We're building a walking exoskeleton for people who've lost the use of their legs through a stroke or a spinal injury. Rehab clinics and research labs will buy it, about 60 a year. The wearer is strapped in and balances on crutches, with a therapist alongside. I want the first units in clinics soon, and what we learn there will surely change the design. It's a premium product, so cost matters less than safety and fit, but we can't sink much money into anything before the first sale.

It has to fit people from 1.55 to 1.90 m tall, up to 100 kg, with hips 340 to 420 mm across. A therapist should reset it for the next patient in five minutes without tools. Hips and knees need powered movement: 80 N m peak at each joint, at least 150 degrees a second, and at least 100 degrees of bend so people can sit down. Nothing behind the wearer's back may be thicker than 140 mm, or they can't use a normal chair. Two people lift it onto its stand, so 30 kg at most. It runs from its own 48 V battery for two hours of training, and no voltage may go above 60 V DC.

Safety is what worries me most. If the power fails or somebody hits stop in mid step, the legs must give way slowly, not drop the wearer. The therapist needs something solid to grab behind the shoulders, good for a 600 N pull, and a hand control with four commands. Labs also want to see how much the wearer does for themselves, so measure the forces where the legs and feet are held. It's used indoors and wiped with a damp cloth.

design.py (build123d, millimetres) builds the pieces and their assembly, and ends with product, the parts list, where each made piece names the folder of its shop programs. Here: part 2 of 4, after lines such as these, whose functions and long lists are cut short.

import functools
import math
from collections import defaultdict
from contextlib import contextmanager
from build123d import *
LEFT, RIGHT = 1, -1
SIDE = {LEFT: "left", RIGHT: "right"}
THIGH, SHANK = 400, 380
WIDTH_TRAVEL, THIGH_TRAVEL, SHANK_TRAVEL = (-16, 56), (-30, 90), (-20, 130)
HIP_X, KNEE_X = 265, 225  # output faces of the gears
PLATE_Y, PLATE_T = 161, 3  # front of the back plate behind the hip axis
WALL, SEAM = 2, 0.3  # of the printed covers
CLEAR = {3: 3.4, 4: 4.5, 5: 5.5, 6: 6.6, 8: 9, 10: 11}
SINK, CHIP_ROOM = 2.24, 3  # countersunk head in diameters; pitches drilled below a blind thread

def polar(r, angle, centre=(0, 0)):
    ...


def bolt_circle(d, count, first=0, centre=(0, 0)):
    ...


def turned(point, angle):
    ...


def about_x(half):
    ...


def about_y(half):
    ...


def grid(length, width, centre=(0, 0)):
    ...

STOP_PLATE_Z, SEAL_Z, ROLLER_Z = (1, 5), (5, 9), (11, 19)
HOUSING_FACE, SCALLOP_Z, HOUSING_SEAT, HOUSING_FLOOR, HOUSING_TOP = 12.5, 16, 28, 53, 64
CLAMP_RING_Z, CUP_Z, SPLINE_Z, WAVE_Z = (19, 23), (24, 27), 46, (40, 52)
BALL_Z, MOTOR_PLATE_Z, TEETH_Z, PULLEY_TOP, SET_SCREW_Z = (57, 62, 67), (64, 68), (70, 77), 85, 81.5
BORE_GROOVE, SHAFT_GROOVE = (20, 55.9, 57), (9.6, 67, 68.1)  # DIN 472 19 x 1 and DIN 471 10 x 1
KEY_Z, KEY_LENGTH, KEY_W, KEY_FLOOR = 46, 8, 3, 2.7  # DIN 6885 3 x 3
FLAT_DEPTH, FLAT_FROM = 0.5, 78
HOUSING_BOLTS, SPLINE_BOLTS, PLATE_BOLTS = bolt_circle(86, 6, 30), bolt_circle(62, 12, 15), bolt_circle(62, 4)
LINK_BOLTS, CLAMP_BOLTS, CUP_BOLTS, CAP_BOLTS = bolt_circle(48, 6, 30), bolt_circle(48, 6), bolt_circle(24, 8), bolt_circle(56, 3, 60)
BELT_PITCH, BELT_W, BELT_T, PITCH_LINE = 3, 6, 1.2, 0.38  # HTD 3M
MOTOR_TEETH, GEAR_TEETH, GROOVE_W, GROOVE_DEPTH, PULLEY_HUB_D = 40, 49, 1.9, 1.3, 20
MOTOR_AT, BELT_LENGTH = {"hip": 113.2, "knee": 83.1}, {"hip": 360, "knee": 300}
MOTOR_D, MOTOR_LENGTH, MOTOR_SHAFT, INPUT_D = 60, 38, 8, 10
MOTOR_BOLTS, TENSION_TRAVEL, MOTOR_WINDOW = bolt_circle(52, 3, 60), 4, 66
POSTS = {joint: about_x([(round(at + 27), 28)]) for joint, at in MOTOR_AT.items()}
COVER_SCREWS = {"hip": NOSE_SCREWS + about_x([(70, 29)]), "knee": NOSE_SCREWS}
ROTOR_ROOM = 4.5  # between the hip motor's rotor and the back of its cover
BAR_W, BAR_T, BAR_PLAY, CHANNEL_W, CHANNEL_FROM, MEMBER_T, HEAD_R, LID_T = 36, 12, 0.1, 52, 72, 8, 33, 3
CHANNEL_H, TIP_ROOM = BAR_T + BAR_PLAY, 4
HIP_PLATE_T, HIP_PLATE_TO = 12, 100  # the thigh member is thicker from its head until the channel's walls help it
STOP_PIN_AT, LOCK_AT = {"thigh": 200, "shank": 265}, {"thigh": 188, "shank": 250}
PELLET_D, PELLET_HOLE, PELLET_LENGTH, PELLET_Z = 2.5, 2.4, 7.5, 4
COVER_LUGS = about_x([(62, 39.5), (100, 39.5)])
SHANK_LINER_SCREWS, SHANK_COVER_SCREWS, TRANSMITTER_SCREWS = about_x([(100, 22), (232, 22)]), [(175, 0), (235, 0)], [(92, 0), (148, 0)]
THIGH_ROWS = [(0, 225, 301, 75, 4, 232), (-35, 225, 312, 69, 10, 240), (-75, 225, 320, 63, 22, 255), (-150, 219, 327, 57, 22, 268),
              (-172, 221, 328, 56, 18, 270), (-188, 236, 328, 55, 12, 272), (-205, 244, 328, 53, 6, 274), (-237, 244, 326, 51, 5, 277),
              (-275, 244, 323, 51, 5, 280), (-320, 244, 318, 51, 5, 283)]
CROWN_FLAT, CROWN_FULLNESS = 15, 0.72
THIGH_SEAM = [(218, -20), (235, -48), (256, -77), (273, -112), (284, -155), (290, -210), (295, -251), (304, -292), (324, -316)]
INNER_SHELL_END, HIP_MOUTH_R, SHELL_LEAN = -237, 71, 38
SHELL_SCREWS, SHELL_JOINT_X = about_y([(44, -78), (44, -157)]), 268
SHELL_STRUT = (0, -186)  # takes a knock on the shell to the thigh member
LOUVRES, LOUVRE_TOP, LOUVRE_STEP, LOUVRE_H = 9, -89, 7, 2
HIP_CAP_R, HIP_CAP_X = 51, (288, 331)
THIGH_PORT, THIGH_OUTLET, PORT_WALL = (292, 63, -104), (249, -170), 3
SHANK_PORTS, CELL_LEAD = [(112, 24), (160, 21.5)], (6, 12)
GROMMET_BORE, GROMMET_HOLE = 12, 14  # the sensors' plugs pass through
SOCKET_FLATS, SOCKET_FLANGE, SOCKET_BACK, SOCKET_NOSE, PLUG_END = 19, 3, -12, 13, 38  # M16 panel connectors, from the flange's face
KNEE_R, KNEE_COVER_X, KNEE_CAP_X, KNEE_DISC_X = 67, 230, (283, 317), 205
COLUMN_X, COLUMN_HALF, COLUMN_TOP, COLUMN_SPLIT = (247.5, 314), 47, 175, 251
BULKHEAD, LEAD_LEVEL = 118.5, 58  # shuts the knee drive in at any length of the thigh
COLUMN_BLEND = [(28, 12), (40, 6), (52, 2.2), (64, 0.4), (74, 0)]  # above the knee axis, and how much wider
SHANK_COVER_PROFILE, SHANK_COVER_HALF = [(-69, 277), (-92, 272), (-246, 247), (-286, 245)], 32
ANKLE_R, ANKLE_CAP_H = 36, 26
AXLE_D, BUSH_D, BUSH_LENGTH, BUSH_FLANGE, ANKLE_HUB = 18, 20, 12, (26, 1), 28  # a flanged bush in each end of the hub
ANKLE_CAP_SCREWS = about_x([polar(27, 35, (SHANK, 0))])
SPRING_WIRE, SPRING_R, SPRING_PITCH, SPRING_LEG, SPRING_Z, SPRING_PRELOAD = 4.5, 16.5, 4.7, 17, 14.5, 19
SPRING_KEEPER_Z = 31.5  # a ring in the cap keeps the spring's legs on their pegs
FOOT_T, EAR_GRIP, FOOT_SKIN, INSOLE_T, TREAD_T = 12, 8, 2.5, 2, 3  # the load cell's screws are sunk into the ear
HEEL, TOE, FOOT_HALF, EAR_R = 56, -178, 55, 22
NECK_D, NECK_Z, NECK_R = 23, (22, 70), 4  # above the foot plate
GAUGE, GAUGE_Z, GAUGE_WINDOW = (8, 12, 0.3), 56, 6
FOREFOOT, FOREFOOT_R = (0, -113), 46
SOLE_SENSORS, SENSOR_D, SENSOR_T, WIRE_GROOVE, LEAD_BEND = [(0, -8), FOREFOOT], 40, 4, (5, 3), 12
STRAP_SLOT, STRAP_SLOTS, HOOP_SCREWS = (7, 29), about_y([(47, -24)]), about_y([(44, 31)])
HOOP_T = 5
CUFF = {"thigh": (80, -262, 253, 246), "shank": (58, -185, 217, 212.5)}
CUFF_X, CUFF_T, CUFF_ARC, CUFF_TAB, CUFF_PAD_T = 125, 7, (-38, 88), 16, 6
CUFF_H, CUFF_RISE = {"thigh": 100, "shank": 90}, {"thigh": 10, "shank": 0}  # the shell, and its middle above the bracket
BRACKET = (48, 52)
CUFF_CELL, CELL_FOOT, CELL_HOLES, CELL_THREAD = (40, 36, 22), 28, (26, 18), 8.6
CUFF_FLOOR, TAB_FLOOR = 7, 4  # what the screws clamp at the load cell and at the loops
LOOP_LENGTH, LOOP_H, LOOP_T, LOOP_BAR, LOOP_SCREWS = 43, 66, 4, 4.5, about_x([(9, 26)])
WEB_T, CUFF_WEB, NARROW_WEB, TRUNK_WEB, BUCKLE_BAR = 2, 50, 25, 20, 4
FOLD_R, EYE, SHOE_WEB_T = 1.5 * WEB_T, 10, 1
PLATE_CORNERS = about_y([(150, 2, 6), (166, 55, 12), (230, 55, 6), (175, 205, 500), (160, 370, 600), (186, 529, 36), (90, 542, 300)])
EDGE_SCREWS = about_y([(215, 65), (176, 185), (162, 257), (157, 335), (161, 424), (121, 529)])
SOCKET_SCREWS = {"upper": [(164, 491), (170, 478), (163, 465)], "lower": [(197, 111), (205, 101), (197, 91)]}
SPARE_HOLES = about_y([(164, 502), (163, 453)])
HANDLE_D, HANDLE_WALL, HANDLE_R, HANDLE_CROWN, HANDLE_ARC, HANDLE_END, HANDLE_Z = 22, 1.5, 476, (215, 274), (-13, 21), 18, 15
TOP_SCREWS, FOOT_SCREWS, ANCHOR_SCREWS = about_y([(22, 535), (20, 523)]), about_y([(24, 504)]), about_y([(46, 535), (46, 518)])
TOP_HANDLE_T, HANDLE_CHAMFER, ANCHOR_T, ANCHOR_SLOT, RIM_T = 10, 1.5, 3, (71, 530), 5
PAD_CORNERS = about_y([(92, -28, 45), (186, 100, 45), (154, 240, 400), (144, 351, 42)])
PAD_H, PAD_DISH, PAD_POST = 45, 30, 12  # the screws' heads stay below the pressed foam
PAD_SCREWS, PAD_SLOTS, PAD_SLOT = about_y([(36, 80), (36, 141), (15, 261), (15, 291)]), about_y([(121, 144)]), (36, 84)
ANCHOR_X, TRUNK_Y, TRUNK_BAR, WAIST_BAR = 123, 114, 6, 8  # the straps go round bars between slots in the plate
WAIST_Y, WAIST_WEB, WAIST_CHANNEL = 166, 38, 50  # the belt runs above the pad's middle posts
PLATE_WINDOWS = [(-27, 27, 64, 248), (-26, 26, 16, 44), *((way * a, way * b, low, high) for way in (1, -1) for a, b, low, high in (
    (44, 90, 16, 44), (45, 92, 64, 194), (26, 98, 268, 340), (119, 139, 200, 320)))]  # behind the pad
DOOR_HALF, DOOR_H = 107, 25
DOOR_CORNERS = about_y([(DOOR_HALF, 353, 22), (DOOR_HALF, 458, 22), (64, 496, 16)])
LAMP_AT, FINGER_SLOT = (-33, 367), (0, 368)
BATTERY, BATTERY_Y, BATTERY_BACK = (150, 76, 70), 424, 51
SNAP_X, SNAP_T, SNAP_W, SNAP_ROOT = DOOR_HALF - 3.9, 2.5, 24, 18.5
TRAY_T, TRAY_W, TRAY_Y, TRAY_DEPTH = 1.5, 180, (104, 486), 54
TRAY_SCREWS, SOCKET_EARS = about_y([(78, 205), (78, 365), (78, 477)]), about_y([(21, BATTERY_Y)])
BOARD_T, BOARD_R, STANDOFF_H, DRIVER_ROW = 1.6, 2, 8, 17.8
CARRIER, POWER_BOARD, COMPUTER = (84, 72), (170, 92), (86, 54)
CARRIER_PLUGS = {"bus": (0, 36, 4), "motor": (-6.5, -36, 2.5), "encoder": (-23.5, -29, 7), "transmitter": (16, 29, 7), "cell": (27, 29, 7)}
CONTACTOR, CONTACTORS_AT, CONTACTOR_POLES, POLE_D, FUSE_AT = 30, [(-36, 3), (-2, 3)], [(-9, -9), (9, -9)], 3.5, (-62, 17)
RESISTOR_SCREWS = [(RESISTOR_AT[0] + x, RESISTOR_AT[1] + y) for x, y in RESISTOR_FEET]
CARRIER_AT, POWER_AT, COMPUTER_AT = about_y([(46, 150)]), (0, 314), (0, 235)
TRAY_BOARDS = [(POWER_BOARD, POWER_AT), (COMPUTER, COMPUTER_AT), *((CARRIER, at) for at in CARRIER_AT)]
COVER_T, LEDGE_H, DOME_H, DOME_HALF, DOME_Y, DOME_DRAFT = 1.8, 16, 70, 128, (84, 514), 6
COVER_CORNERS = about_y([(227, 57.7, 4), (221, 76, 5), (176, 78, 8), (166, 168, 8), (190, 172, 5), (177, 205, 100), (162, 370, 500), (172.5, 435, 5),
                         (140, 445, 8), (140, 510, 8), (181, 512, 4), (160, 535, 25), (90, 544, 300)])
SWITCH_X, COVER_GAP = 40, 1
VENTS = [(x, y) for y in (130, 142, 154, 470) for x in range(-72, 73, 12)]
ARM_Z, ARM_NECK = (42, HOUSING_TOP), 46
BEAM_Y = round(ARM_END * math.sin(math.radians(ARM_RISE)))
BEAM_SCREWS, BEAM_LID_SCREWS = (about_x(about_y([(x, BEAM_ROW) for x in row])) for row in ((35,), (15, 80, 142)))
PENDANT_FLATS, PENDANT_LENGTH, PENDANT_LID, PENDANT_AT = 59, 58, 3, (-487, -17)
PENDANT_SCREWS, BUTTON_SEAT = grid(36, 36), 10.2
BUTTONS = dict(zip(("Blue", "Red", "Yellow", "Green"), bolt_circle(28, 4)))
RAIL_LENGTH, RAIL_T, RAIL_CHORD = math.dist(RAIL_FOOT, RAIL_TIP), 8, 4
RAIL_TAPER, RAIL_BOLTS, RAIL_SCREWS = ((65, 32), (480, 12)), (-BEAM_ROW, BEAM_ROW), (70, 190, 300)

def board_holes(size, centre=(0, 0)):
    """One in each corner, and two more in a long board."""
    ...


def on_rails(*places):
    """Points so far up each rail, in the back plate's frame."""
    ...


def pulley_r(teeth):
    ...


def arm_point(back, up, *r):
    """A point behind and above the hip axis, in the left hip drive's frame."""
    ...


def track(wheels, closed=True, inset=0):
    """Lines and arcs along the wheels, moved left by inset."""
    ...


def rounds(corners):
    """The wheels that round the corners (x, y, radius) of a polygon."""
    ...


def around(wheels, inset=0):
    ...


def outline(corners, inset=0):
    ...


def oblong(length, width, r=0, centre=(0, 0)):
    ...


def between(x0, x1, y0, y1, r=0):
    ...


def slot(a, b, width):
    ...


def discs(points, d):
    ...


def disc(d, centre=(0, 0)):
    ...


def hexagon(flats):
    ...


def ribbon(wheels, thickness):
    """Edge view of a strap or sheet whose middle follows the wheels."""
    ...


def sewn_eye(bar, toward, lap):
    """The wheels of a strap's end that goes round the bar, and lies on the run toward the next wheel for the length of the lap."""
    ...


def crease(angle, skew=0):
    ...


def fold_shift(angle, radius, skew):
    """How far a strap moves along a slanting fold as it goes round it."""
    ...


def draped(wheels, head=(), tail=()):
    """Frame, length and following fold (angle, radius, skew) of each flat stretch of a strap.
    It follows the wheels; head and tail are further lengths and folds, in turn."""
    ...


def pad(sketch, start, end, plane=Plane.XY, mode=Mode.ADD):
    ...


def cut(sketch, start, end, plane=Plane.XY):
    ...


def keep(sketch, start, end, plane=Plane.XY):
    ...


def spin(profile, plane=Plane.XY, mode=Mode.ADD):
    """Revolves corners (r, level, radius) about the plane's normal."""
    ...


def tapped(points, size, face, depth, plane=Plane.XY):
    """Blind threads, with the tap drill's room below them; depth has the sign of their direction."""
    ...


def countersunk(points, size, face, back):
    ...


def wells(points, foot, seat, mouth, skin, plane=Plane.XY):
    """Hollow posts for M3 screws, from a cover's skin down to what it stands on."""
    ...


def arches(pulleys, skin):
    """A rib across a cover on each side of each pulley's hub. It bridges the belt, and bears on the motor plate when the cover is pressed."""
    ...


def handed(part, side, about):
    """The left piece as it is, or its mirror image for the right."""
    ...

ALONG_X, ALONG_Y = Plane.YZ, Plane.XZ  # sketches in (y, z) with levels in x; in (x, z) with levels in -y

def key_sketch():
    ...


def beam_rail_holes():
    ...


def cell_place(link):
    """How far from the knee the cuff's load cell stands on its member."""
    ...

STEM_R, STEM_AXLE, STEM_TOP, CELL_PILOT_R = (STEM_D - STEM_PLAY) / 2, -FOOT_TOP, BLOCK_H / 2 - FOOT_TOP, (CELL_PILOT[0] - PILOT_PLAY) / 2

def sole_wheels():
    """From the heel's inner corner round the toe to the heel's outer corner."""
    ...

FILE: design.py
def make_tread():
    with BuildPart() as tread:
        pad(around(sole_wheels()), 0, TREAD_T)
        cut(oblong(2 * STRAP_SLOTS[0][0] + STRAP_SLOT[0], STRAP_SLOT[1], 3, (0, STRAP_SLOTS[0][1])), 0, TREAD_T)  # the shoe strap passes here
    return tread.part


def make_insole():
    with BuildPart() as insole:
        pad(around(sole_wheels(), 1.5), 0, INSOLE_T)
        cut([between(-60, 60, 20, 60), disc(2 * FOREFOOT_R + 2, FOREFOOT), *(oblong(24, STRAP_SLOT[1] + 2, 3, (math.copysign(FOOT_HALF, x), y)) for x, y in STRAP_SLOTS)], 0, INSOLE_T)
    return insole.part


def make_forefoot_pad():
    with BuildPart() as forefoot:
        pad(disc(2 * FOREFOOT_R), 0, INSOLE_T + 1)
    return forefoot.part


def make_heel_hoop():
    plan = about_y([(FOOT_HALF, 0, 5), (FOOT_HALF, 90, 46)])
    with BuildPart() as hoop:
        pad(outline(plan) - outline(plan, HOOP_T), 0, 60)
        keep(outline([(21, 0), (HEEL, 0), (65, 13, 10), (95, 16), (95, 48), (44, 40, 14), (21, 10, 4)]), -60, 60, ALONG_X)
        cut(oblong(48, 11, 5.5, (0, 31)), -100, -70, ALONG_Y)
        pad(outline(plan, 1) & between(-60, 60, 21, HEEL), 0, HOOP_T)
        pad(between(-38, 38, 21, 25, 1.5), HOOP_T, HOOP_T + 1.5)
        countersunk(HOOP_SCREWS, 4, HOOP_T, 0)
    return hoop.part


# ---- Hip covers
def hip_cover_skin(inset):
    top, rim = PULLEY_TOP + 4 - inset, ARM_Z[0] - 1 - inset
    with BuildPart() as skin:
        pad(between(0, 153 - inset, inset - 45, 45 - inset, 22 - inset), ARM_Z[0] - 2 * inset, top)
        fillet(skin.edges().group_by(Axis.Z)[-1], 14 - inset)
        spin([(0, rim), (74 - inset, rim), (74 - inset, rim + 2), (65 - inset, rim + 8, 8 + inset), (65 - inset, top, 18 - inset), (0, top)])
    return skin.part


def make_hip_cover(side):
    with BuildPart() as cover:
        add(hip_cover_skin(0))
        add(hip_cover_skin(WALL), mode=Mode.SUBTRACT)
        cut(outline([arm_point(back, BEAM_Y + way * (ARM_NECK / 2 + 6)) for back, way in ((130, 1), (180, 1), (180, -1), (130, -1))]), 30, ARM_Z[1] + 0.5)
        cut(between(140, 160, -5, 5), ARM_Z[1], ARM_Z[1] + 6)
        wells(COVER_SCREWS["hip"], MOTOR_PLATE_Z[1], MOTOR_PLATE_Z[1] + 2.5, 95, hip_cover_skin(WALL / 2))
        arches([0, MOTOR_AT["hip"]], hip_cover_skin(WALL / 2))
    return handed(cover.part, side, Plane.XZ)


def make_hip_motor_cover():
    back, face, r = HOUSING_TOP - MOTOR_LENGTH - ROTOR_ROOM, ARM_Z[0], MOTOR_WINDOW / 2 - 0.5
    at, screws = MOTOR_AT["hip"], POSTS["hip"]
    with BuildPart() as cover:
        spin([(0, back - WALL), (r + WALL, back - WALL, 3), (r + WALL, face), (0, face)], Plane((at, 0, 0)))
        pad(around([(at + 1, 0, r + WALL + 0.5), (*screws[1], 6), (143, 0, 6), (*screws[0], 6)]), face - WALL, face)
        cut(disc(2 * r, (at, 0)), back, face)
        cut(discs(screws, CLEAR[3]), back, face)
    return cover.part


def make_hip_cap():
    low, high = HIP_X - HIP_CAP_X[1], HIP_X - HIP_CAP_X[0]
    with BuildPart() as cap:
        spin([(0, low), (HIP_CAP_R, low, 4), (HIP_CAP_R, high), (0, high)])
        skin = cap.part
        spin([(0, low + WALL), (HIP_CAP_R - WALL, low + WALL, 2), (HIP_CAP_R - WALL, high), (0, high)], mode=Mode.SUBTRACT)
        wells(CAP_BOLTS, high, high - 3, low, skin)
    return cap.part


# ---- Thigh shells, in the left thigh's frame
def thigh_row(z):
    """The section's sizes at z, on curves through the rows that never overshoot them."""
    rates = [[(v - u) / (b[0] - a[0]) for u, v in zip(a, b)] for a, b in zip(THIGH_ROWS, THIGH_ROWS[1:])]
    slopes = [[0] * 6, *([2 * p * q / (p + q) if p * q > 0 else 0 for p, q in zip(a, b)] for a, b in zip(rates, rates[1:])), rates[-1]]
    k = min(sum(row[0] > z for row in THIGH_ROWS[1:]), len(rates) - 1)
    step = THIGH_ROWS[k + 1][0] - THIGH_ROWS[k][0]
    t = (z - THIGH_ROWS[k][0]) / step
    return [(1 + 2 * t) * (1 - t) ** 2 * a + t * (1 - t) ** 2 * step * p + t * t * (3 - 2 * t) * b + t * t * (t - 1) * step * q
            for a, b, p, q in zip(THIGH_ROWS[k], THIGH_ROWS[k + 1], slopes[k], slopes[k + 1])][1:]


def thigh_section(z, inset):
    inner, outer, half, corner, crown = thigh_row(z)
    x0, x1, y = inner + inset * math.hypot(1, thigh_row(z - 1)[0] - inner), outer - inset, half - inset
    edges = [Edge.make_line((x0, corner - half, z), (x0, half - corner, z))]
    flank = [[(x0, half - corner), (x0, y), (inner + corner, y)], [(inner + corner, y), (crown, y)],
             [(crown, y), (crown + CROWN_FULLNESS * (x1 - crown), y), (x1, CROWN_FLAT + CROWN_FULLNESS * (y - CROWN_FLAT)), (x1, CROWN_FLAT)]]
    for poles in [*flank, [(x1, CROWN_FLAT), (x1, -CROWN_FLAT)], *([(u, -v) for u, v in curve[::-1]] for curve in flank[::-1])]:
        poles = [(u, v, z) for u, v in poles]
        edges.append(Edge.make_line(*poles) if len(poles) == 2 else Edge.make_bezier(*poles))
    return Wire(edges)


@functools.cache
def thigh_skin(inset):
    """A loft down the thigh under a half drum about the hip axis."""
    with BuildPart() as skin:
        loft([Face(thigh_section(z, inset)) for z in range(0, THIGH_ROWS[-1][0] - 1, -10)])
        revolve(Face(thigh_section(0, inset)) & between(200, 400, 0, 100), Axis.X, 180)
    return skin.part


@functools.cache
def thigh_wall():
    with BuildPart() as wall:
        add(thigh_skin(0))
        add(thigh_skin(WALL), mode=Mode.SUBTRACT)
        cut(disc(2 * HIP_MOUTH_R - 2), 210, 234, ALONG_X)
    return wall.part


def outboard_of_seam(shift):
    curve = Edge.make_spline([Vector(x + shift, z + shift) for x, z in THIGH_SEAM])
    corners = [curve @ 1, (350, (curve @ 1).Y), (350, 90), ((curve @ 0).X, 90), curve @ 0]
    return Face(Wire([curve, *(Edge.make_line(a, b) for a, b in zip(corners, corners[1:]))]))


@functools.cache
def outer_thigh_shell():
    floor, head, (x, y, z) = HIP_CAP_X[0], HIP_X + HIP_PLATE_T, THIGH_PORT
    screws = [(across, -down) for down, across in CAP_BOLTS]
    with BuildPart() as shell:
        add(thigh_wall())
        keep(outboard_of_seam(SEAM / 2), -90, 90, ALONG_Y)
        for sketch, foot in [(disc(2 * (HIP_CAP_R + SEAM + WALL)), floor - WALL), (disc(10, SHELL_STRUT), HIP_X + MEMBER_T + SEAM),
                             *((boss, SHELL_JOINT_X) for boss in discs(SHELL_SCREWS, 8))]:
            add(pad(sketch, foot, 340, ALONG_X, Mode.PRIVATE) & thigh_skin(WALL / 2))
        cut(disc(2 * (HIP_CAP_R + SEAM)), floor, 340, ALONG_X)
        cut(disc(40), head, floor, ALONG_X)
        pad(discs(screws, 8), head, floor, ALONG_X)
        cut(discs(screws, CLEAR[3]), head, floor, ALONG_X)
        cut(discs(SHELL_SCREWS, 4.1), SHELL_JOINT_X, SHELL_JOINT_X + 7, ALONG_X)
        pad(disc(28, (x, z)), 18 - y, -y, ALONG_Y)  # its hexagon holds the socket while the nut is tightened outside
        cut(disc(24, (x, z)), 25 - y, PORT_WALL + SOCKET_FLANGE - y, ALONG_Y)
        cut(Pos(x, z) * hexagon(SOCKET_FLATS + 0.4), 25 - y, PORT_WALL - y, ALONG_Y)
        cut(disc(16.4, (x, z)), PORT_WALL - y, -y, ALONG_Y)
    return shell.part


def make_outer_thigh_shell(side):
    """Leans as it is printed, corner to corner in the vat."""
    return handed(outer_thigh_shell().rotate(Axis.Y, -SHELL_LEAN), side, Plane.YZ)


@functools.cache
def inner_thigh_shell():
    louvres = [between(210, 246 + 2.4 * k, LOUVRE_TOP - k * LOUVRE_STEP, LOUVRE_TOP - k * LOUVRE_STEP - LOUVRE_H) for k in range(LOUVRES)]
    notch = CUFF["thigh"][1] + BRACKET[1] / 2 - THIGH_TRAVEL[0] + 2
    with BuildPart() as shell:
        add(thigh_wall())
        cut(outboard_of_seam(-SEAM / 2), -90, 90, ALONG_Y)
        keep(outline([(200, -34), (200, INNER_SHELL_END + 11), (247, INNER_SHELL_END + 11), (256, INNER_SHELL_END, 20), (340, INNER_SHELL_END), (340, -34)]), -90, 90, ALONG_Y)
        wells(SHELL_SCREWS, SHELL_JOINT_X, SHELL_JOINT_X - 3, 210, thigh_skin(WALL / 2), ALONG_X)
        for way in (1, -1):
            cut(louvres, way * 40, way * 90, ALONG_Y)
        cut(between(-26, 26, -260, notch, 6), 235, 250, ALONG_X)
        cut([disc(CLEAR[8], (HIP_X - BAR_T / 2, -LOCK_AT["thigh"])), disc(GROMMET_HOLE, THIGH_OUTLET)], -40, -90, ALONG_Y)
    return shell.part


def make_inner_thigh_shell(side):
    return handed(inner_thigh_shell(), side, Plane.YZ)


@functools.cache
def thigh_panel():
    with BuildPart() as panel:
        pad(around([(0, -20, 36), (0, -255, 18)]) - disc(2 * HIP_CAP_R + 2) - between(-50, 50, -30, 30), 295, 340, ALONG_X)
        add(thigh_skin(-1.6), mode=Mode.INTERSECT)
        add(thigh_skin(-0.05), mode=Mode.SUBTRACT)
    return panel.part


def make_thigh_panel(side):
    """The dark scuff panel that stands proud of the outer shell."""
    return handed(thigh_panel(), side, Plane.YZ)


# ---- Knee covers, in the knee drive's frame
@functools.cache
def knee_skin(inset):
    inner, outer, half = COLUMN_X[0] - KNEE_X, COLUMN_X[1] - KNEE_X, COLUMN_HALF
    rim, shoulder, top = KNEE_COVER_X - KNEE_X + SEAM - inset, KNEE_CAP_X[0] - KNEE_X, KNEE_CAP_X[1] - KNEE_X - inset
    with BuildPart() as skin:
        spin([(0, rim), (KNEE_R - inset, rim), (KNEE_R - inset, shoulder + 8, 20), (53 - inset, top, 9 - inset), (0, top)])
        sections = {x: outline(about_y([(half + grow, inner, 3), (half + grow, outer, 28)]), inset) for x, grow in COLUMN_BLEND}
        loft([ALONG_X.offset(x) * face for x, face in sections.items()])
        pad(sections[max(sections)], max(sections), COLUMN_TOP + inset, ALONG_X)
    return skin.part


@functools.cache
def knee_wall():
    with BuildPart() as wall:
        add(knee_skin(0))
        add(knee_skin(WALL), mode=Mode.SUBTRACT)
    return wall.part


def knee_lid_zone(gap):
    return between(24 - gap, 200, -10, COLUMN_SPLIT - KNEE_X + gap, 3)


def knee_cap_zone(gap):
    return outline([(-80, KNEE_CAP_X[0] - KNEE_X - gap), (44 + gap, KNEE_CAP_X[0] - KNEE_X - gap), (60 + gap, 100), (-80, 100)])


def shank_sweep():
    """Where the shank swings, and the front stop shows, in the left knee's frame."""
    return outline([(0, 0), *(polar(120, angle) for angle in (108, 180, 250, 322))])


def column_wall(half, top):
    """A wall across the column, notched for the members and for the motor's leads."""
    wall = outline(about_y([(COLUMN_HALF - 1, COLUMN_SPLIT - KNEE_X + SEAM), (COLUMN_HALF - 1, COLUMN_X[1] - KNEE_X - 1, 27)]))
    return wall - between(-half, half, 0, top) - slot((0, 0), (0, LEAD_LEVEL), 10.5)

def make_knee_cover(side):
    seat = HOUSING_SEAT + BAR_T
    with BuildPart() as cover:
        add(knee_wall())
        cut([knee_lid_zone(SEAM), knee_cap_zone(SEAM)], -80, 80, ALONG_Y)
        cut(shank_sweep(), 0, BAR_T + 1.5)
        for x, half, top in ((BULKHEAD, 31, seat), (COLUMN_TOP - WALL, CHANNEL_W / 2 + 1.5, seat + MEMBER_T)):
            pad(column_wall(half, top + 0.5), x, x + WALL, ALONG_X)
        pad([oblong(10, 10.5, 1, (x, math.copysign(40.5, y))) for x, y in COVER_LUGS], seat, seat + 9)
        cut(discs(COVER_LUGS, 4), seat, seat + 9)
        arches([MOTOR_AT["knee"]], knee_skin(WALL / 2))
    return handed(cover.part, side, Plane.XZ)


def make_knee_lid(side):
    inner = COLUMN_X[0] - KNEE_X
    with BuildPart() as lid:
        add(knee_wall())
        keep(knee_lid_zone(0), -80, 80, ALONG_Y)
        cut(shank_sweep(), 0, BAR_T + 1.5)
        pad(discs(COVER_LUGS, 8), inner + 1, HOUSING_SEAT)
        countersunk(COVER_LUGS, 3, inner, HOUSING_SEAT)
        cut(outline(about_x([(180, 27.5), (128, 27.5), (128, 19), (116, 19, 3)])), inner, HOUSING_SEAT)
    return handed(lid.part, side, Plane.XZ)


def make_knee_cap():
    with BuildPart() as cap:
        add(knee_wall())
        keep(knee_cap_zone(0), -80, 80, ALONG_Y)
        wells(COVER_SCREWS["knee"], MOTOR_PLATE_Z[1], MOTOR_PLATE_Z[1] + 2.5, 100, knee_skin(WALL / 2))
    return cap.part


def make_knee_disc():
    low, rim = KNEE_DISC_X - KNEE_X, 0.2
    with BuildPart() as cover:
        spin([(0, low), (KNEE_R, low, 3), (KNEE_R, rim), (0, rim)])
        pad(between(40, 68.5, -SHANK_COVER_HALF, SHANK_COVER_HALF, 4), low + 3.5, -MEMBER_T - SEAM)
        skin = cover.part
        cut(disc(2 * (KNEE_R - WALL)), low + WALL, rim)
        cut(between(40, 80, -CHANNEL_W / 2 - 0.5, CHANNEL_W / 2 + 0.5), -MEMBER_T - SEAM, rim)
        wells(CAP_BOLTS, -MEMBER_T, -MEMBER_T - 3, low, skin)
    return cover.part


# ---- Shank covers, in the upper shank member's frame
def shank_skin(inset):
    (top, _), (end, _), half = SHANK_COVER_PROFILE[0], SHANK_COVER_PROFILE[-1], SHANK_COVER_HALF - inset
    ridge = [(-z, x - KNEE_X - inset) for z, x in SHANK_COVER_PROFILE]
    with BuildPart() as skin:
        pad(outline([(-top, -MEMBER_T - inset), (-end, -MEMBER_T - inset), ridge[3], (*ridge[2], 100), (*ridge[1], 100), ridge[0]]), -half, half, ALONG_Y)
        fillet(skin.edges().filter_by(lambda e: abs(e.center().Y) > half - 0.1 and e.bounding_box().min.Z > 0), 5 - inset)
        keep(outline(about_x([(300, 40), (inset - top + 12, 40), (inset - top, 20)])), -20, 60)
    return skin.part


def make_shank_cover(side):
    lid = CHANNEL_H + LID_T
    with BuildPart() as cover:
        add(shank_skin(0))
        add(shank_skin(WALL), mode=Mode.SUBTRACT)
        cut(between(60, 80, -27.5, 27.5), -MEMBER_T, lid + 0.5)
        wells(SHANK_COVER_SCREWS, lid, lid + 3, 60, shank_skin(WALL / 2))
        cut([disc(CLEAR[8], (LOCK_AT["shank"], BAR_T / 2)), *discs(SHANK_PORTS, GROMMET_HOLE)], -20, -40, ALONG_Y)
    return handed(cover.part, side, Plane.XZ)


def make_shank_liner():
    with BuildPart() as liner:
        pad(between(-SHANK_COVER_PROFILE[0][0], -SHANK_COVER_PROFILE[-1][0], -SHANK_COVER_HALF, SHANK_COVER_HALF, 3), 0, 3)
        cut([oblong(CUFF_CELL[0] + 4, CUFF_CELL[1] + 4, 2, (cell_place("shank"), 0)), *discs(SHANK_LINER_SCREWS, CLEAR[3])], 0, 3)
    return liner.part


def make_ankle_cap():
    top, axis = BAR_T + ANKLE_CAP_H, Plane((SHANK, 0, 0))
    with BuildPart() as cap:
        spin([(0, BAR_T), (ANKLE_R, BAR_T), (ANKLE_R, top - 14, 10), (ANKLE_R - 7, top, 4), (0, top)], axis)
        skin = cap.part
        spin([(0, BAR_T), (ANKLE_R - WALL, BAR_T), (ANKLE_R - WALL, top - 14.5, 8), (ANKLE_R - 8.5, top - WALL, 2), (0, top - WALL)], axis, Mode.SUBTRACT)
        pad(disc(2 * SPRING_R) - disc(2 * SPRING_R - SPRING_WIRE), SPRING_KEEPER_Z, top - WALL, axis)
        wells(ANKLE_CAP_SCREWS, BAR_T, BAR_T + 3, top + 1, skin)
        cut([slot((x, y), (2 * x - SHANK, 2 * y), 6.4) for x, y in ANKLE_CAP_SCREWS], top - 5, top + 1)  # the wells open through the rim
    return cap.part


# ---- Cuffs: z along the limb, x toward the link, y to the rear on the left leg
def cuff_end(link, end):
    """The inner face of the front (0) or rear (1) tab: x along the tab, z toward the limb."""
    angle = CUFF_ARC[end]
    return Plane((*polar(CUFF[link][0], angle), 0), x_dir=(*polar(1, angle + (90 if end else -90)), 0), z_dir=(*polar(-1, angle), 0))


def cuff_band(r, tab):
    return [(*turned((r, -tab), CUFF_ARC[0]), 0), (0, 0, r), (*turned((r, tab), CUFF_ARC[1]), 0)]


def cuff_screws(link):
    return grid(*CELL_HOLES[::-1], (0, -CUFF_RISE[link]))


def make_cuff(link, side):
    r, _, member, end = CUFF[link]
    seat, end, lead = member - CUFF_CELL[2] - CUFF_X, end - CUFF_X, CELL_LEAD[1] - CUFF_RISE[link]
    flare, middle = [(r - 8, 17), (r + 4, 9), (r + 10, 2), (r + 16, 0)], (0, -CUFF_RISE[link])
    with BuildPart() as cuff:
        loft([ALONG_X.offset(x) * oblong(BRACKET[0] + grow, BRACKET[1] + 1.6 * grow, 6 + grow / 2, middle) for x, grow in flare])
        pad(oblong(*BRACKET, 6, middle), flare[-1][0], end, ALONG_X)
        cut(disc(2 * r + CUFF_T), -CUFF_H[link], CUFF_H[link])
        pad(ribbon(cuff_band(r + CUFF_T / 2, CUFF_TAB), CUFF_T), -CUFF_H[link] / 2, CUFF_H[link] / 2)
        fillet(cuff.edges().filter_by(GeomType.LINE).filter_by(lambda e: abs(e.length - CUFF_T) < 0.01 and abs(e.center().Z) > CUFF_H[link] / 2 - 0.1), 12)
        cut(oblong(CUFF_CELL[1] + 0.4, CUFF_CELL[0] + 0.4, 3, middle), seat, end, ALONG_X)
        cut(oblong(BRACKET[0] - 6, BRACKET[1] - 6, 3, middle), seat + 5, end, ALONG_X)
        cut(slot((end - CELL_LEAD[0], lead), (end + 5, lead), 4.5), 0, -BRACKET[0], ALONG_Y)
        cut(discs(cuff_screws(link), CLEAR[5]), 0, seat, ALONG_X)
        cut(discs(cuff_screws(link), 15.6), 0, seat - CUFF_FLOOR, ALONG_X)
        for tab in (0, 1):
            cut(discs(LOOP_SCREWS, CLEAR[4]), 0, -CUFF_T, cuff_end(link, tab))
            cut(discs(LOOP_SCREWS, 8.2), -TAB_FLOOR, -CUFF_T, cuff_end(link, tab))
    return handed(cuff.part, side, Plane.YZ)


def cuff_pad_wheels(link):
    r = CUFF[link][0] - CUFF_PAD_T / 2
    return [(*turned((r, -1), CUFF_ARC[0] + 1), 0), (0, 0, r), (*turned((r, 1), CUFF_ARC[1] - 1), 0)]


def band(wheels, thickness, width):
    with BuildPart() as strip:
        pad(ribbon(wheels, thickness), -width / 2, width / 2)
    return strip.part


def folded(stretches, width):
    """Webbing whose folds may slant."""
    before = 0
    with BuildPart() as strip:
        for frame, length, (angle, radius, skew) in stretches:
            a, b = (width / 2 * math.tan(math.radians(slant)) for slant in (before, skew))
            pad(outline([(-a, -width / 2), (length - b, -width / 2), (length + b, width / 2), (a, width / 2)]), -WEB_T / 2, WEB_T / 2, Plane(frame))
            edge, before = frame * Pos(length, 0) * Rot(Z=-skew), skew
            roll = Plane(edge * Plane((0, 0, math.copysign(radius, angle)), x_dir=(0, 0, -angle or 1), z_dir=(0, -angle or 1, 0)).location)
            section = edge * (ALONG_X * oblong(width / math.cos(math.radians(skew)), WEB_T))
            if skew:
                lead = -fold_shift(angle, radius, skew) * math.copysign(1, angle)
                helix = Edge.make_helix(abs(lead * 360 / angle), abs(lead), radius, lefthand=lead < 0)
                sweep(section, roll * (Rot(X=180 * (lead < 0)) * helix), is_frenet=True)
            elif angle:
                revolve(section, Axis(roll.origin, roll.z_dir), abs(angle))
    return strip.part


def make_cuff_pad(link):
    return band(cuff_pad_wheels(link), CUFF_PAD_T, CUFF_H[link])


def make_strap_loop():
    with BuildPart() as loop:
        pad(between(1, LOOP_LENGTH, -LOOP_H / 2, LOOP_H / 2, 6), 0, LOOP_T)
        cut([between(24, LOOP_LENGTH - LOOP_BAR, LOOP_BAR - LOOP_H / 2, LOOP_H / 2 - LOOP_BAR, 3), between(5, 20, -19, 19, 3), *discs(LOOP_SCREWS, 4)], 0, LOOP_T)
    return loop.part


def cuff_strap(link, side=LEFT):
    """A shank strap is sewn round the front loop's bar, and closed. A thigh strap hangs open at both ends; it goes round a thigh of up to 650."""
    r = math.hypot(LOOP_BAR, LOOP_T) / 2 + WEB_T / 2
    front, rear = ((*tuple(cuff_end(link, end).from_local_coords((LOOP_LENGTH - LOOP_BAR / 2, 0, LOOP_T / 2)))[:2], r) for end in (0, 1))
    if link == "shank":
        lap = front[1] - r - WEB_T - 0.1
        return draped([*sewn_eye(front, rear, 40), rear, (rear[0] + 14, rear[1] - 36, 30), (front[0] - 18, lap + 12, 12), (front[0] - 1, lap, 0)])
    if side == LEFT:
        head, reach, tail = [160, crease(180, -17), 22, crease(-180)], 45, [crease(-180), 16, crease(180, 10), 86]
    else:
        head, reach, tail = [142, crease(180, 26), 22, crease(-180)], 150, []
    return draped([(front[0] - 26, front[1] - r, 0), front, rear, (rear[0] - reach, rear[1] - 8, 0)], head, tail)


def make_cuff_strap(link, side=LEFT):
    return folded(cuff_strap(link, side), CUFF_WEB)


def shoe_strap_wheels():
    """Under the foot plate and up through both slots. Its ends lie folded on the insole; they close over the shoe."""
    r, x, low = 1.5 * SHOE_WEB_T, STRAP_SLOTS[0][0] - STRAP_SLOT[0] / 2 - 0.6, 0.6 - FOOT_T
    first, third = INSOLE_T + 0.6 * SHOE_WEB_T, INSOLE_T + 4.7 * SHOE_WEB_T
    return [(-x, third + 2 * r, 0), (x - 2, third + r, -r), (-x, third - r, r), (-x, low, r), (x, low, r), (x, first - r, r), (4 - x, first + r, -r), (x, first + 2 * r, 0)]


def make_shoe_strap():
    return band(shoe_strap_wheels(), SHOE_WEB_T, NARROW_WEB)


# ---- Back unit. Pieces in front of the plate have z toward the wearer, those behind it z to the rear.
def plate_holes():
    """Through holes, by diameter."""
    return {CLEAR[4]: EDGE_SCREWS + about_y(SOCKET_SCREWS["upper"] + SOCKET_SCREWS["lower"]) + TOP_SCREWS + FOOT_SCREWS + SPARE_HOLES + on_rails(*RAIL_BOLTS),
            CLEAR[5]: [(x, BEAM_Y + y) for x, y in BEAM_SCREWS], 6.2: [LAMP_AT]}


def strap_anchor_slots():
    low, high, bar = WAIST_Y - WAIST_WEB / 2 - 1, WAIST_Y + WAIST_WEB / 2 + 1, WAIST_BAR / 2
    trunk = [oblong(TRUNK_WEB + 2, 4, 1, at) for at in grid(2 * ANCHOR_X, TRUNK_BAR + 4, (0, TRUNK_Y))]
    return trunk + [between(way * (ANCHOR_X + a), way * (ANCHOR_X + b), low, high, 1) for way in (1, -1) for a, b in ((-bar - 7, -bar), (bar, bar + 4))]


def make_back_plate():
    with BuildPart() as plate:
        pad(outline(PLATE_CORNERS), -PLATE_T, 0)
        cut([oblong(BATTERY[0] + 1, BATTERY[1] + 1, 5, (0, BATTERY_Y)), *(oblong(8, 32, 3.5, at) for at in about_y([(SNAP_X, BATTERY_Y)]))], -PLATE_T, 0)
        cut([*strap_anchor_slots(), *(between(*window, 8) for window in PLATE_WINDOWS)], -PLATE_T, 0)
        for d, points in plate_holes().items():
            cut(discs(points, d), -PLATE_T, 0)
        cut(discs([(-x, y) for x, y in RESISTOR_SCREWS], 3), -PLATE_T, 0)
        countersunk(TRAY_SCREWS + on_rails(*RAIL_SCREWS), 4, 0, -PLATE_T)
        countersunk(PAD_SCREWS, 4, -PLATE_T, 0)
    return plate.part


def top_rim_wheels():
    corner, crown = ((x, y, r + RIM_T / 2) for x, y, r in rounds(PLATE_CORNERS)[5:7])
    return about_y([(corner[0] + corner[2], corner[1] - 1, 0), corner, crown])


def make_top_rim():
    return band(top_rim_wheels(), RIM_T, PLATE_T)


def make_top_handle():
    with BuildPart() as handle:
        pad(outline(about_y([(53, 497, 3), (53, 543, 3), (33, 543, 4.5), (53, 584, 10), (43, 604, 10), (0, 612, 120)])), 0, TOP_HANDLE_T)
        cut(outline(about_y([(26, 553, 10), (42, 583, 8), (36, 595, 7), (0, 599, 120)])), 0, TOP_HANDLE_T)
        chamfer(handle.edges().filter_by(Plane.XY), HANDLE_CHAMFER)
        cut(discs(TOP_SCREWS + FOOT_SCREWS, CLEAR[4]), 0, TOP_HANDLE_T)
        tapped(ANCHOR_SCREWS, 3, TOP_HANDLE_T, -6)
    return handle.part


def make_strap_anchor():
    x, y = ANCHOR_SLOT
    with BuildPart() as anchor:
        pad(outline(about_y([(53, 510, 2), (55, y - 7, 2), (90, y - 7, 4), (88, 541, 6), (44, 565, 5), (40, 544, 2)])), 0, ANCHOR_T)
        for way in (1, -1):
            cut([oblong(30, 6, 2, (way * x, y)), slot((way * 50, 553), (way * 72, 541), 6)], 0, ANCHOR_T)
        cut(discs(TOP_SCREWS, CLEAR[4]) + discs(ANCHOR_SCREWS, CLEAR[3]), 0, ANCHOR_T)
    return anchor.part


def handle_end(end):
    """The mouth of the "lower" or "upper" socket; z runs into it."""
    angle, way = (HANDLE_ARC[1], 90) if end == "upper" else (HANDLE_ARC[0], -90)
    return Plane((*polar(HANDLE_R, angle, (HANDLE_CROWN[0] - HANDLE_R, HANDLE_CROWN[1])), HANDLE_Z), x_dir=(0, 0, 1), z_dir=(*polar(1, angle + way), 0))


def make_side_handle():
    low, high = handle_end("lower"), handle_end("upper")
    with BuildPart() as handle:
        with BuildLine():
            Line(low.offset(HANDLE_END).origin, low.origin)
            ThreePointArc(low.origin, (*HANDLE_CROWN, HANDLE_Z), high.origin)
            Line(high.origin, high.offset(HANDLE_END).origin)
        with BuildSketch(low.offset(HANDLE_END)):
            Circle(HANDLE_D / 2)
            Circle(HANDLE_D / 2 - HANDLE_WALL, mode=Mode.SUBTRACT)
        sweep()
    return handle.part


def make_handle_socket(end, side):
    mouth = handle_end(end)
    with BuildPart() as socket:
        spin([(0, 0), (13.5, 0, 1), (13.5, 26, 30), (9, 54, 6), (0, 54)], mouth)
        pad(around([(x, y, 8) for x, y in SOCKET_SCREWS[end][::-1]]), 0, HANDLE_Z + 4)
        cut(disc(HANDLE_D + 0.3), -20, HANDLE_END, mouth)
        cut(discs(SOCKET_SCREWS[end], 5), 0, 7.5)
    return handed(socket.part, -side, Plane.YZ)


def pad_relief():
    """Room for the waist belt, and for the heads of the crossbeam's screws."""
    channel = Solid.extrude_taper(oblong(2 * ANCHOR_X, WAIST_CHANNEL, 4, (0, WAIST_Y)), (0, 0, WEB_T + 0.5), 20)
    return [channel, *(Solid.make_cone(7, 6, 3.5, Plane((x, BEAM_Y + y, 0))) for x, y in BEAM_SCREWS + beam_rail_holes())]


def make_back_pad():
    with BuildPart() as cushion:
        loft([outline(PAD_CORNERS), Pos(Z=PAD_H + 5) * outline(PAD_CORNERS, 4)], ruled=True)
        keep(outline(about_y([(200, 0), (200, PAD_H), (122, PAD_H, 120), (58, PAD_DISH, 120)])), -400, 50, ALONG_Y)
        fillet(cushion.edges().filter_by(lambda e: e.bounding_box().min.Z > 1 and not (e.geom_type == GeomType.LINE and e.bounding_box().size.X < 0.01)), 18)
        for point in PAD_SCREWS:
            spin([(0, 0), (4.1, 0), (4.6, PAD_POST), (7, PAD_POST), (7.5, PAD_DISH + 1), (0, PAD_DISH + 1)], Plane((*point, 0)), Mode.SUBTRACT)
        for point in PAD_SLOTS:
            loft([oblong(*PAD_SLOT, 12, point), Pos(Z=PAD_H + 1) * oblong(PAD_SLOT[0] + 3, PAD_SLOT[1] + 3, 13.5, point)], ruled=True, mode=Mode.SUBTRACT)
        add(pad_relief(), mode=Mode.SUBTRACT)
    return cushion.part


def door_skin(inset):
    with BuildPart() as skin:
        pad(outline(DOOR_CORNERS, inset), 0, DOOR_H - inset)
        fillet(skin.edges().group_by(Axis.Z)[-1], 6 - inset)
    return skin.part


def make_battery_cushion():  # keeps the pack in its socket
    with BuildPart() as cushion:
        pad(oblong(90, 40, 5), -10, 0)
    return cushion.part


def make_battery_door():
    """The upper back housing. A tab in each side wall snaps behind the plate, and lets go when pressed in."""
    catch, back = DOOR_HALF, -PLATE_T - 0.2
    arm = [(catch - SNAP_T, SNAP_ROOT), (catch - SNAP_T, back - 4), (catch - 0.8, back - 4), (catch + 0.8, back - 0.8), (catch + 0.8, back), (catch, back), (catch, SNAP_ROOT)]
    with BuildPart() as door:
        add(door_skin(0))
        add(door_skin(WALL), mode=Mode.SUBTRACT)
        pad(oblong(52, 20, 4, FINGER_SLOT), DOOR_H - 14, DOOR_H - 1)
        cut(oblong(48, 16, 2, FINGER_SLOT), DOOR_H - 12, DOOR_H)
        cut(disc(6.6, LAMP_AT), 0, DOOR_H)
        pad([outline([(way * x, z) for x, z in arm]) for way in (1, -1)], -BATTERY_Y - SNAP_W / 2, -BATTERY_Y + SNAP_W / 2, ALONG_Y)
        cut([oblong(8, 1, 0, at) for at in grid(2 * catch, SNAP_W + 1, (0, BATTERY_Y))], 0, SNAP_ROOT)
    return door.part


def tray_wheels():
    mid, r, half = TRAY_T / 2, 1.5 * TRAY_T, BATTERY[1] / 2 + 0.4 + TRAY_T / 2
    return rounds([(TRAY_Y[0], mid), (BATTERY_Y - half, mid, r), (BATTERY_Y - half, TRAY_DEPTH + mid, r),
                   (BATTERY_Y + half, TRAY_DEPTH + mid, r), (BATTERY_Y + half, mid, r), (TRAY_Y[1], mid)])


def tray_standoffs():
    return [hole for size, at in TRAY_BOARDS for hole in board_holes(size, at)]


def tray_windows():
    under_boards = [oblong(size[0] - 18, size[1] - 18, 6, at) for size, at in TRAY_BOARDS]
    return under_boards + [oblong(32, 50, 6, (-66, 240))]


def make_equipment_tray():
    with BuildPart() as tray:
        pad(ribbon(tray_wheels(), TRAY_T), -TRAY_W / 2, TRAY_W / 2, ALONG_X)
        cut([*discs(tray_standoffs(), 4.2), *discs(TRAY_SCREWS, 5.4), disc(12, (-LAMP_AT[0], LAMP_AT[1])), *tray_windows()], 0, TRAY_T)
        cut(discs(RESISTOR_SCREWS, CLEAR[3]), 0, TRAY_T)
        cut([oblong(30.4, 14.4, 1, (0, BATTERY_Y)), *discs(SOCKET_EARS, CLEAR[3]),
             *(oblong(50, 56, 6, at) for at in about_y([(57, BATTERY_Y)]))], TRAY_DEPTH, TRAY_DEPTH + TRAY_T)
    return tray.part


def dome_section(z, grow):
    inset = (z - LEDGE_H) * math.tan(math.radians(DOME_DRAFT)) - grow / math.cos(math.radians(DOME_DRAFT))
    return Pos(Z=z) * outline(about_y([(DOME_HALF, DOME_Y[0], 36), (DOME_HALF, DOME_Y[1], 60)]), inset)


def rear_cover_form(grow, foot=0):
    """The forming tool's shape, grown by the sheet's thickness for the outside."""
    with BuildPart() as form:
        loft([Pos(Z=z) * outline(COVER_CORNERS, COVER_T - grow + z * math.tan(math.radians(3))) for z in (foot, LEDGE_H + grow)], ruled=True)
        if grow:
            fillet(form.edges().group_by(Axis.Z)[-1], 1.7)
        loft([dome_section(z, grow) for z in (LEDGE_H - 1, DOME_H + grow)], ruled=True)
        fillet(form.edges().group_by(Axis.Z)[-1], 16 + grow)
    return form.part


def dome_wall(x, y, way):
    """A place on the outside of the dome's wall, which faces the way given; z points outward."""
    normal = Vector(*way, math.tan(math.radians(DOME_DRAFT))).normalized()
    inside = Vector(x, y, LEDGE_H + 22) - Vector(*way) * 22 * math.tan(math.radians(DOME_DRAFT))
    return Plane(inside + normal * COVER_T, x_dir=(-way[1], way[0], 0), z_dir=normal)


LEG_PORT = {side: dome_wall(-side * DOME_HALF, 165, (-side, 0)) for side in SIDE}
HIP_PORT = {side: dome_wall(-side * CARRIER_AT[0][0], DOME_Y[0], (0, -1)) for side in SIDE}
PENDANT_PORT = dome_wall(0, DOME_Y[0], (0, -1))
STOP_PORT, SWITCH_PORT = (dome_wall(x, DOME_Y[1], (0, 1)) for x in (SWITCH_X, -SWITCH_X))  # on top, where no chair presses them
RAIL_NOTCH_H, PORT_KINDS = 39, ["Leg", "Leg", "Motor", "Motor", "Pendant"]
PORTS, PORT_D, BUTTON_HOLE, VENT_D, COVER_HOLE = [*LEG_PORT.values(), *HIP_PORT.values(), PENDANT_PORT], 16.5, 22.5, 5, 5


def rail_notches():
    return [slot(a, b, RAIL_T + 3) for a, b in zip(on_rails(22), on_rails(64))]


def make_rear_cover():
    with BuildPart() as cover:
        add(rear_cover_form(COVER_T))
        add(rear_cover_form(0, -1), mode=Mode.SUBTRACT)
        cut(rail_notches(), 0, RAIL_NOTCH_H)
        cut(discs(VENTS, VENT_D), DOME_H - 5, DOME_H + 5)
        cut(discs(EDGE_SCREWS, COVER_HOLE), LEDGE_H, LEDGE_H + COVER_T)
        for port in PORTS:
            cut(disc(PORT_D), -5, 1, port)
        for port in (STOP_PORT, SWITCH_PORT):
            cut(disc(BUTTON_HOLE), -5, 1, port)
    return cover.part


def bare_board(size, holes):
    with BuildPart() as board:
        pad(oblong(*size, BOARD_R), 0, BOARD_T)
        cut(discs(board_holes(size), 3.2) + holes, 0, BOARD_T)
    return board.part


def make_power_board():
    """With the holes for the contactors' poles and the fuse holder's peg."""
    poles = [(x + u, y + v) for x, y in CONTACTORS_AT for u, v in CONTACTOR_POLES]
    return bare_board(POWER_BOARD, [*discs(poles, POLE_D), disc(2.4, FUSE_AT)])


def make_driver_board():
    """With the holes for the pegs of the flat plugs (Micro-Fit 3.0)."""
    row = CARRIER[1] / 2 - 4.7
    return bare_board(CARRIER, discs([*about_y([(2.35, row)]), (CARRIER_PLUGS["motor"][0], -row)], 3))


# ---- Harness
SHOULDER_PLY, FACING_LENGTH, CHEST_LENGTH = 4, 362, 66
SHOULDER_Z, SHOULDER_T, STITCH = 62.5, 2 * SHOULDER_PLY, (0.5, 0.3)
HANGER_END, HANGER_RIVETS, RIVET_D = 335, (17, 37), 3  # the hangers are box-stitched over 55 or more
QUILTING, BOX_STITCH = [(81, 269, 0, 36), (78, 168, -15, 40), (45, 65, -20, 48)], (5, -45)
SHOULDER_CORNERS = {
    RIGHT: [(-96, 392, 8), (-89, 290, 300), (-122, 90, 300), (-126, 10, 150), (-96, -76, 8), (-73, -76, 8), (-74, 110, 300), (-24, 270, 150), (-42, 392, 25)],
    LEFT: [(34, 400, 20), (68, 215, 300), (-40, -82, 22), (24, -96, 26), (104, 130, 300), (118, 275, 200), (78, 400, 20)]}


def seams(side):
    lines = [Wire(track(rounds(SHOULDER_CORNERS[side]), inset=5))]
    if side == LEFT:
        lines += [Pos(x, y) * Rot(Z=angle) * oblong(length, 3, 1).outer_wire() for x, y, angle, length in QUILTING]
        lines += [Pos(*BOX_STITCH) * Rot(Z=-20) * oblong(22, 24, 1).outer_wire()]
    return lines


def make_shoulder_strap(side):
    width, depth = STITCH
    with BuildPart() as strap:
        pad(outline(SHOULDER_CORNERS[side]), 0, SHOULDER_PLY)
        cut([Face(line.offset_2d(width / 2), [line.offset_2d(-width / 2)]) for line in seams(side)], SHOULDER_PLY - depth, SHOULDER_PLY)
    return strap.part


def hanger_wheels():
    """A riveted eye round the anchor's bar, and down onto the shoulder strap, as (height, forward)."""
    bar, lie = (ANCHOR_SLOT[1] - 5, TOP_HANDLE_T + ANCHOR_T / 2, 3.5), SHOULDER_Z + SHOULDER_T + WEB_T / 2
    shoulder = (425, lie - 40, 40)
    return [*sewn_eye(bar, shoulder, 1.5 * NARROW_WEB), shoulder, (HANGER_END, lie, 0)]


def rivet_places():
    """Between the two layers of the hanger's eye."""
    run = draped(hanger_wheels())[2][0]
    return [run * Pos(along, 0, WEB_T / 2) * Rot(X=180) for along in HANGER_RIVETS]


def make_hanger_strap():
    with BuildPart() as strap:
        add(band(hanger_wheels(), WEB_T, NARROW_WEB))
        for place in rivet_places():
            cut(disc(RIVET_D), -2 * WEB_T, 2 * WEB_T, Plane(place))
    return strap.part


def trunk_strap(side):
    """Sewn round its bar in the plate, and out through the pad, as (down, forward). The last fold lies round its buckle's bar."""
    r, out = math.hypot(TRUNK_BAR, PLATE_T) / 2 + WEB_T / 2, PAD_H + 4
    tail = [crease(-90), 245] if side == LEFT else [crease(-131, -39), 50, crease(180), 44]
    return draped([*sewn_eye((0, -PLATE_T / 2, r), (r, out, 0), 1.5 * TRUNK_WEB), (r, out, 0)], tail=tail)


def make_trunk_strap(side):
    return folded(trunk_strap(side), TRUNK_WEB)


def waist_belt():
    """Behind the pad, round a bar of the plate at each side, and out through the pad, as (across, forward).
    Its ends hang folded behind the shoulder straps; they close round a waist of up to 1050."""
    r, lie = math.hypot(WAIST_BAR, PLATE_T) / 2 + WEB_T / 2, PAD_H + WEB_T / 2
    half = [(FOLD_R - r - ANCHOR_X, lie - FOLD_R, FOLD_R), (-ANCHOR_X, -PLATE_T / 2, r), (WAIST_BAR / 2 + 7 - ANCHOR_X, WEB_T / 2 - FOLD_R, -FOLD_R)]
    return draped([(-97, lie, 0), *about_y(half), (85, lie, 0)], [145, crease(-180), 180, crease(-180, 45)], [crease(-180, -54), 235, crease(-180), 195])


def make_waist_belt():
    return folded(waist_belt(), WAIST_WEB)


def looped_wheels(length):
    """Webbing that lies flat, and ends in a loop round a buckle's bar."""
    r = (BUCKLE_BAR + WEB_T) / 2
    return [(-length, WEB_T / 2, 0), (0, WEB_T / 2 + r, r), (-1.5 * NARROW_WEB, 1.55 * WEB_T, 0)]


def make_strap_facing():
    """Sewn down the padded strap; it carries the ring and the buckle."""
    return band(looped_wheels(FACING_LENGTH), WEB_T, NARROW_WEB)


def make_chest_strap():
    return band(looped_wheels(CHEST_LENGTH), WEB_T, NARROW_WEB)


# ---- Pendant
def pendant_section(inset=0):
    return outline([(*corner, 8) for corner in bolt_circle(PENDANT_FLATS / math.cos(math.pi / 6), 6)], inset)


def make_pendant_case():
    with BuildPart() as case:
        pad(pendant_section(), 0, PENDANT_LENGTH)
        fillet(case.edges().group_by(Axis.Z)[0], 3)
        cut(pendant_section(WALL) - discs(PENDANT_SCREWS, 8), PORT_WALL, PENDANT_LENGTH)
        cut(discs(PENDANT_SCREWS, 4), PENDANT_LENGTH - 7, PENDANT_LENGTH)
        cut(disc(PORT_D), 0, PORT_WALL)
    return case.part

def make_pendant_lid():
    with BuildPart() as lid:
        pad(pendant_section(), 0, PENDANT_LID)
        fillet(lid.edges().group_by(Axis.Z)[-1], 1.5)
        cut(discs(PENDANT_SCREWS, CLEAR[3]) + discs(BUTTONS.values(), BUTTON_SEAT), 0, PENDANT_LID)
    return lid.part


# ---- Bought parts
def make_ring(bore, d, start, end):
    with BuildPart() as ring:
        pad(disc(d), start, end)
        cut(disc(bore), start, end)
    return ring.part


def make_lip_seal():  # its lip presses 0.4 on the flange
    return make_ring(65, 72.2, *SEAL_Z)


def make_shaft_circlip():
    """DIN 471 10 x 1, with its lugs."""
    groove, start, _ = SHAFT_GROOVE
    lugs = about_x([polar(6.4, 158)])
    with BuildPart() as clip:
        pad(disc(12.6, (0.3, 0)), start, start + 1)
        pad(discs(lugs, 3.4), start, start + 1)
        cut([disc(groove), *discs(lugs, 1.5)], start, start + 1)
        cut(between(-9, 0, -0.8, 0.8), start, start + 1)
    return clip.part


def make_bore_circlip():
    """Coiled from flat wire, without lugs: those of DIN 472 would rub on the shaft's collar."""
    groove, _, end = BORE_GROOVE
    with BuildPart() as clip:
        add(make_ring(16.2, groove, end - 1, end))
        cut(between(-groove, 0, -2, 2), end - 1, end)
    return clip.part


def make_screw(kind, d, length):
    head, height, key = {"Cap": ({3: 5.5, 4: 7, 5: 8.5, 6: 10}.get(d), d, {3: 2.5}.get(d, d - 1)), "Button": ({8: 14}.get(d, 1.9 * d), 0.55 * d, {8: 5}.get(d, d / 2 + 0.5)),
                         "Countersunk": (SINK * d, 0, {10: 6}.get(d, d / 2 + 0.5)), "Set": (d, 0, d / 2)}[kind]
    crown = {"Cap": [(d / 2, 0), (head / 2, 0), (head / 2, 0.9 * height), (head / 2 - 0.1 * d, height)],
             "Button": [(d / 2, 0), (head / 2, 0), (head / 2, 0.15 * height), (0.38 * head, 0.7 * height), (0.21 * head, height)],
             "Countersunk": [(d / 2, (d - head) / 2), (head / 2, 0)], "Set": [(d / 2, 0)]}[kind]
    with BuildPart() as screw:
        spin([(0, -length), (0.38 * d, -length), (d / 2, 0.12 * d - length), *crown, (0, height)])
        cut(hexagon(key), height - 0.42 * d, height)
    return screw.part


def make_ankle_bush():
    """Its flange lies below z = 0."""
    with BuildPart() as bush:
        add(make_ring(AXLE_D, BUSH_FLANGE[0], -BUSH_FLANGE[1], 0))
        add(make_ring(AXLE_D, BUSH_D + 0.04, 0, BUSH_LENGTH - BUSH_FLANGE[1]))
    return bush.part


def make_nut(d, flats, height):
    with BuildPart() as nut:
        pad(hexagon(flats), 0, height)
        cut(disc(d), 0, height)
    return nut.part


def make_clinch_nut():
    with BuildPart() as nut:
        spin([(2, -0.9), (2.7, -0.9), (2.7, 0), (3.95, 0), (3.95, 2), (2, 2)])
    return nut.part


def make_dowel(d, length):
    with BuildPart() as dowel:
        pad(disc(d), 0, length)
        chamfer(dowel.edges().filter_by(GeomType.CIRCLE), d / 10)
    return dowel.part


def make_pellet():
    with BuildPart() as pellet:
        pad(disc(PELLET_D), -PELLET_LENGTH / 2, PELLET_LENGTH / 2)
    return pellet.part


POST_H = HOUSING_TOP - HOUSING_SEAT - BAR_T


def make_motor_post():
    with BuildPart() as post:
        pad(hexagon(7), 0, POST_H)
        pad(disc(4), -8, 0)
        cut(disc(4), POST_H - 9, POST_H)
    return post.part


def make_circular_spline():
    with BuildPart() as spline:
        add(make_ring(51.8, 69.98, SPLINE_Z, HOUSING_FLOOR))
        cut(discs(SPLINE_BOLTS, CLEAR[3]), SPLINE_Z, HOUSING_FLOOR)
    return spline.part


def make_flexspline():
    low, high = CUP_Z
    with BuildPart() as cup:
        spin([(8, low), (16, low), (16, high - 0.6), (25.7, high - 0.6, 1.6), (25.7, HOUSING_FLOOR), (25.1, HOUSING_FLOOR), (25.1, high, 1), (8, high)])
        cut(discs(CUP_BOLTS, CLEAR[5]), low, high)
    return cup.part


def make_wave_generator():
    low, high = WAVE_Z
    with BuildPart() as cam:
        spin([(4.5, low), (10.5, low), (10.5, low + 5), (25, low + 5), (25, high), (4.9, high), (4.5, high - 0.4)])
        cut(between(0, KEY_FLOOR + KEY_W + 0.2, -KEY_W / 2, KEY_W / 2), low, high)
    return cam.part


def make_key():
    with BuildPart() as key:
        pad(key_sketch(), KEY_FLOOR, KEY_FLOOR + KEY_W, ALONG_X)
    return key.part


def make_motor_stator():
    face = HOUSING_TOP
    with BuildPart() as stator:
        spin([(4.03, face - 34), (25, face - 34), (25, face - 11), (MOTOR_D / 2, face - 11), (MOTOR_D / 2, face), (11, face), (11, face + 2), (4.03, face + 2)])
        cut(discs(MOTOR_BOLTS, 4), face - 8, face)
    return stator.part


def make_motor_rotor():
    back, r = HOUSING_TOP - MOTOR_LENGTH, MOTOR_SHAFT / 2 - 0.01
    with BuildPart() as rotor:
        spin([(0, back), (MOTOR_D / 2, back, 2), (MOTOR_D / 2, back + 26), (25.5, back + 26), (25.5, back + 3), (r, back + 3), (r, PULLEY_TOP), (0, PULLEY_TOP)])
        cut(between(MOTOR_SHAFT / 2 - FLAT_DEPTH, 5, -5, 5), TEETH_Z[0], PULLEY_TOP)
    return rotor.part


def make_belt(joint):
    wheels, middle = [(0, 0, pulley_r(GEAR_TEETH)), (MOTOR_AT[joint], 0, pulley_r(MOTOR_TEETH))], sum(TEETH_Z) / 2
    with BuildPart() as belt:
        pad(around(wheels, -BELT_T) - around(wheels), middle - BELT_W / 2, middle + BELT_W / 2)
    return belt.part


def make_cuff_cell():
    """A shear cell. Its window runs along the limb, so its two webs flex fore and aft, the way that the drive pushes the cuff."""
    length, width, height = CUFF_CELL
    with BuildPart() as cell:
        pad(oblong(length, CELL_FOOT, 2), 0, height)
        pad(oblong(length, width, 3), height - 6, height)
        cut(slot((-8, height / 2), (8, height / 2), 4), -length, length, ALONG_X)
        cut(discs(grid(*CELL_HOLES), 5), 0, CELL_THREAD)
        cut(discs(grid(*CELL_HOLES), 5), height - CELL_THREAD, height)
    return cell.part


def make_strain_gauge():
    width, length, thickness = GAUGE
    with BuildPart() as gauge:
        add(make_ring(NECK_D, NECK_D + 2 * thickness, GAUGE_Z - length / 2, GAUGE_Z + length / 2))
        keep(between(-width / 2, width / 2, 0, NECK_D), 0, STEM_TOP)
    return gauge.part


def make_sole_sensor():
    with BuildPart() as sensor:
        pad(disc(SENSOR_D), -SENSOR_T, 0)
    return sensor.part


def make_transmitter():
    (first, _), (last, _) = TRANSMITTER_SCREWS
    with BuildPart() as unit:
        pad(between(first - 5, last + 5, -15, 15, 3), 0, 3)
        pad(between(first + 5, last - 5, -15, 15, 2), 3, 13)
        cut(discs(TRANSMITTER_SCREWS, CLEAR[3]), 0, 3)
    return unit.part


def make_servo_driver():
    """A plug-in module on two pin rows."""
    with BuildPart() as driver:
        pad([oblong(52, 3, 0, at) for at in about_x([(0, DRIVER_ROW)])], 0, 7)
        pad(oblong(64, 41, 1), 7, 12)
        pad([oblong(56, 1.5, 0, (0, y)) for y in range(-15, 16, 5)], 12, 16)
    return driver.part


def make_computer():
    with BuildPart() as computer:
        add(bare_board(COMPUTER, []))
        pad([oblong(21, 16, 0, (-33, 3)), oblong(14, 14, 0, (36, -6))], BOARD_T, 14)
        pad([oblong(58, 5, 0, at) for at in about_x([(0, 23)])], BOARD_T, 10)
        pad(oblong(15, 15), BOARD_T, 3)
    return computer.part


def make_battery():
    with BuildPart() as pack:
        pad(oblong(*BATTERY[:2], 6), -BATTERY[2], 0)
    return pack.part
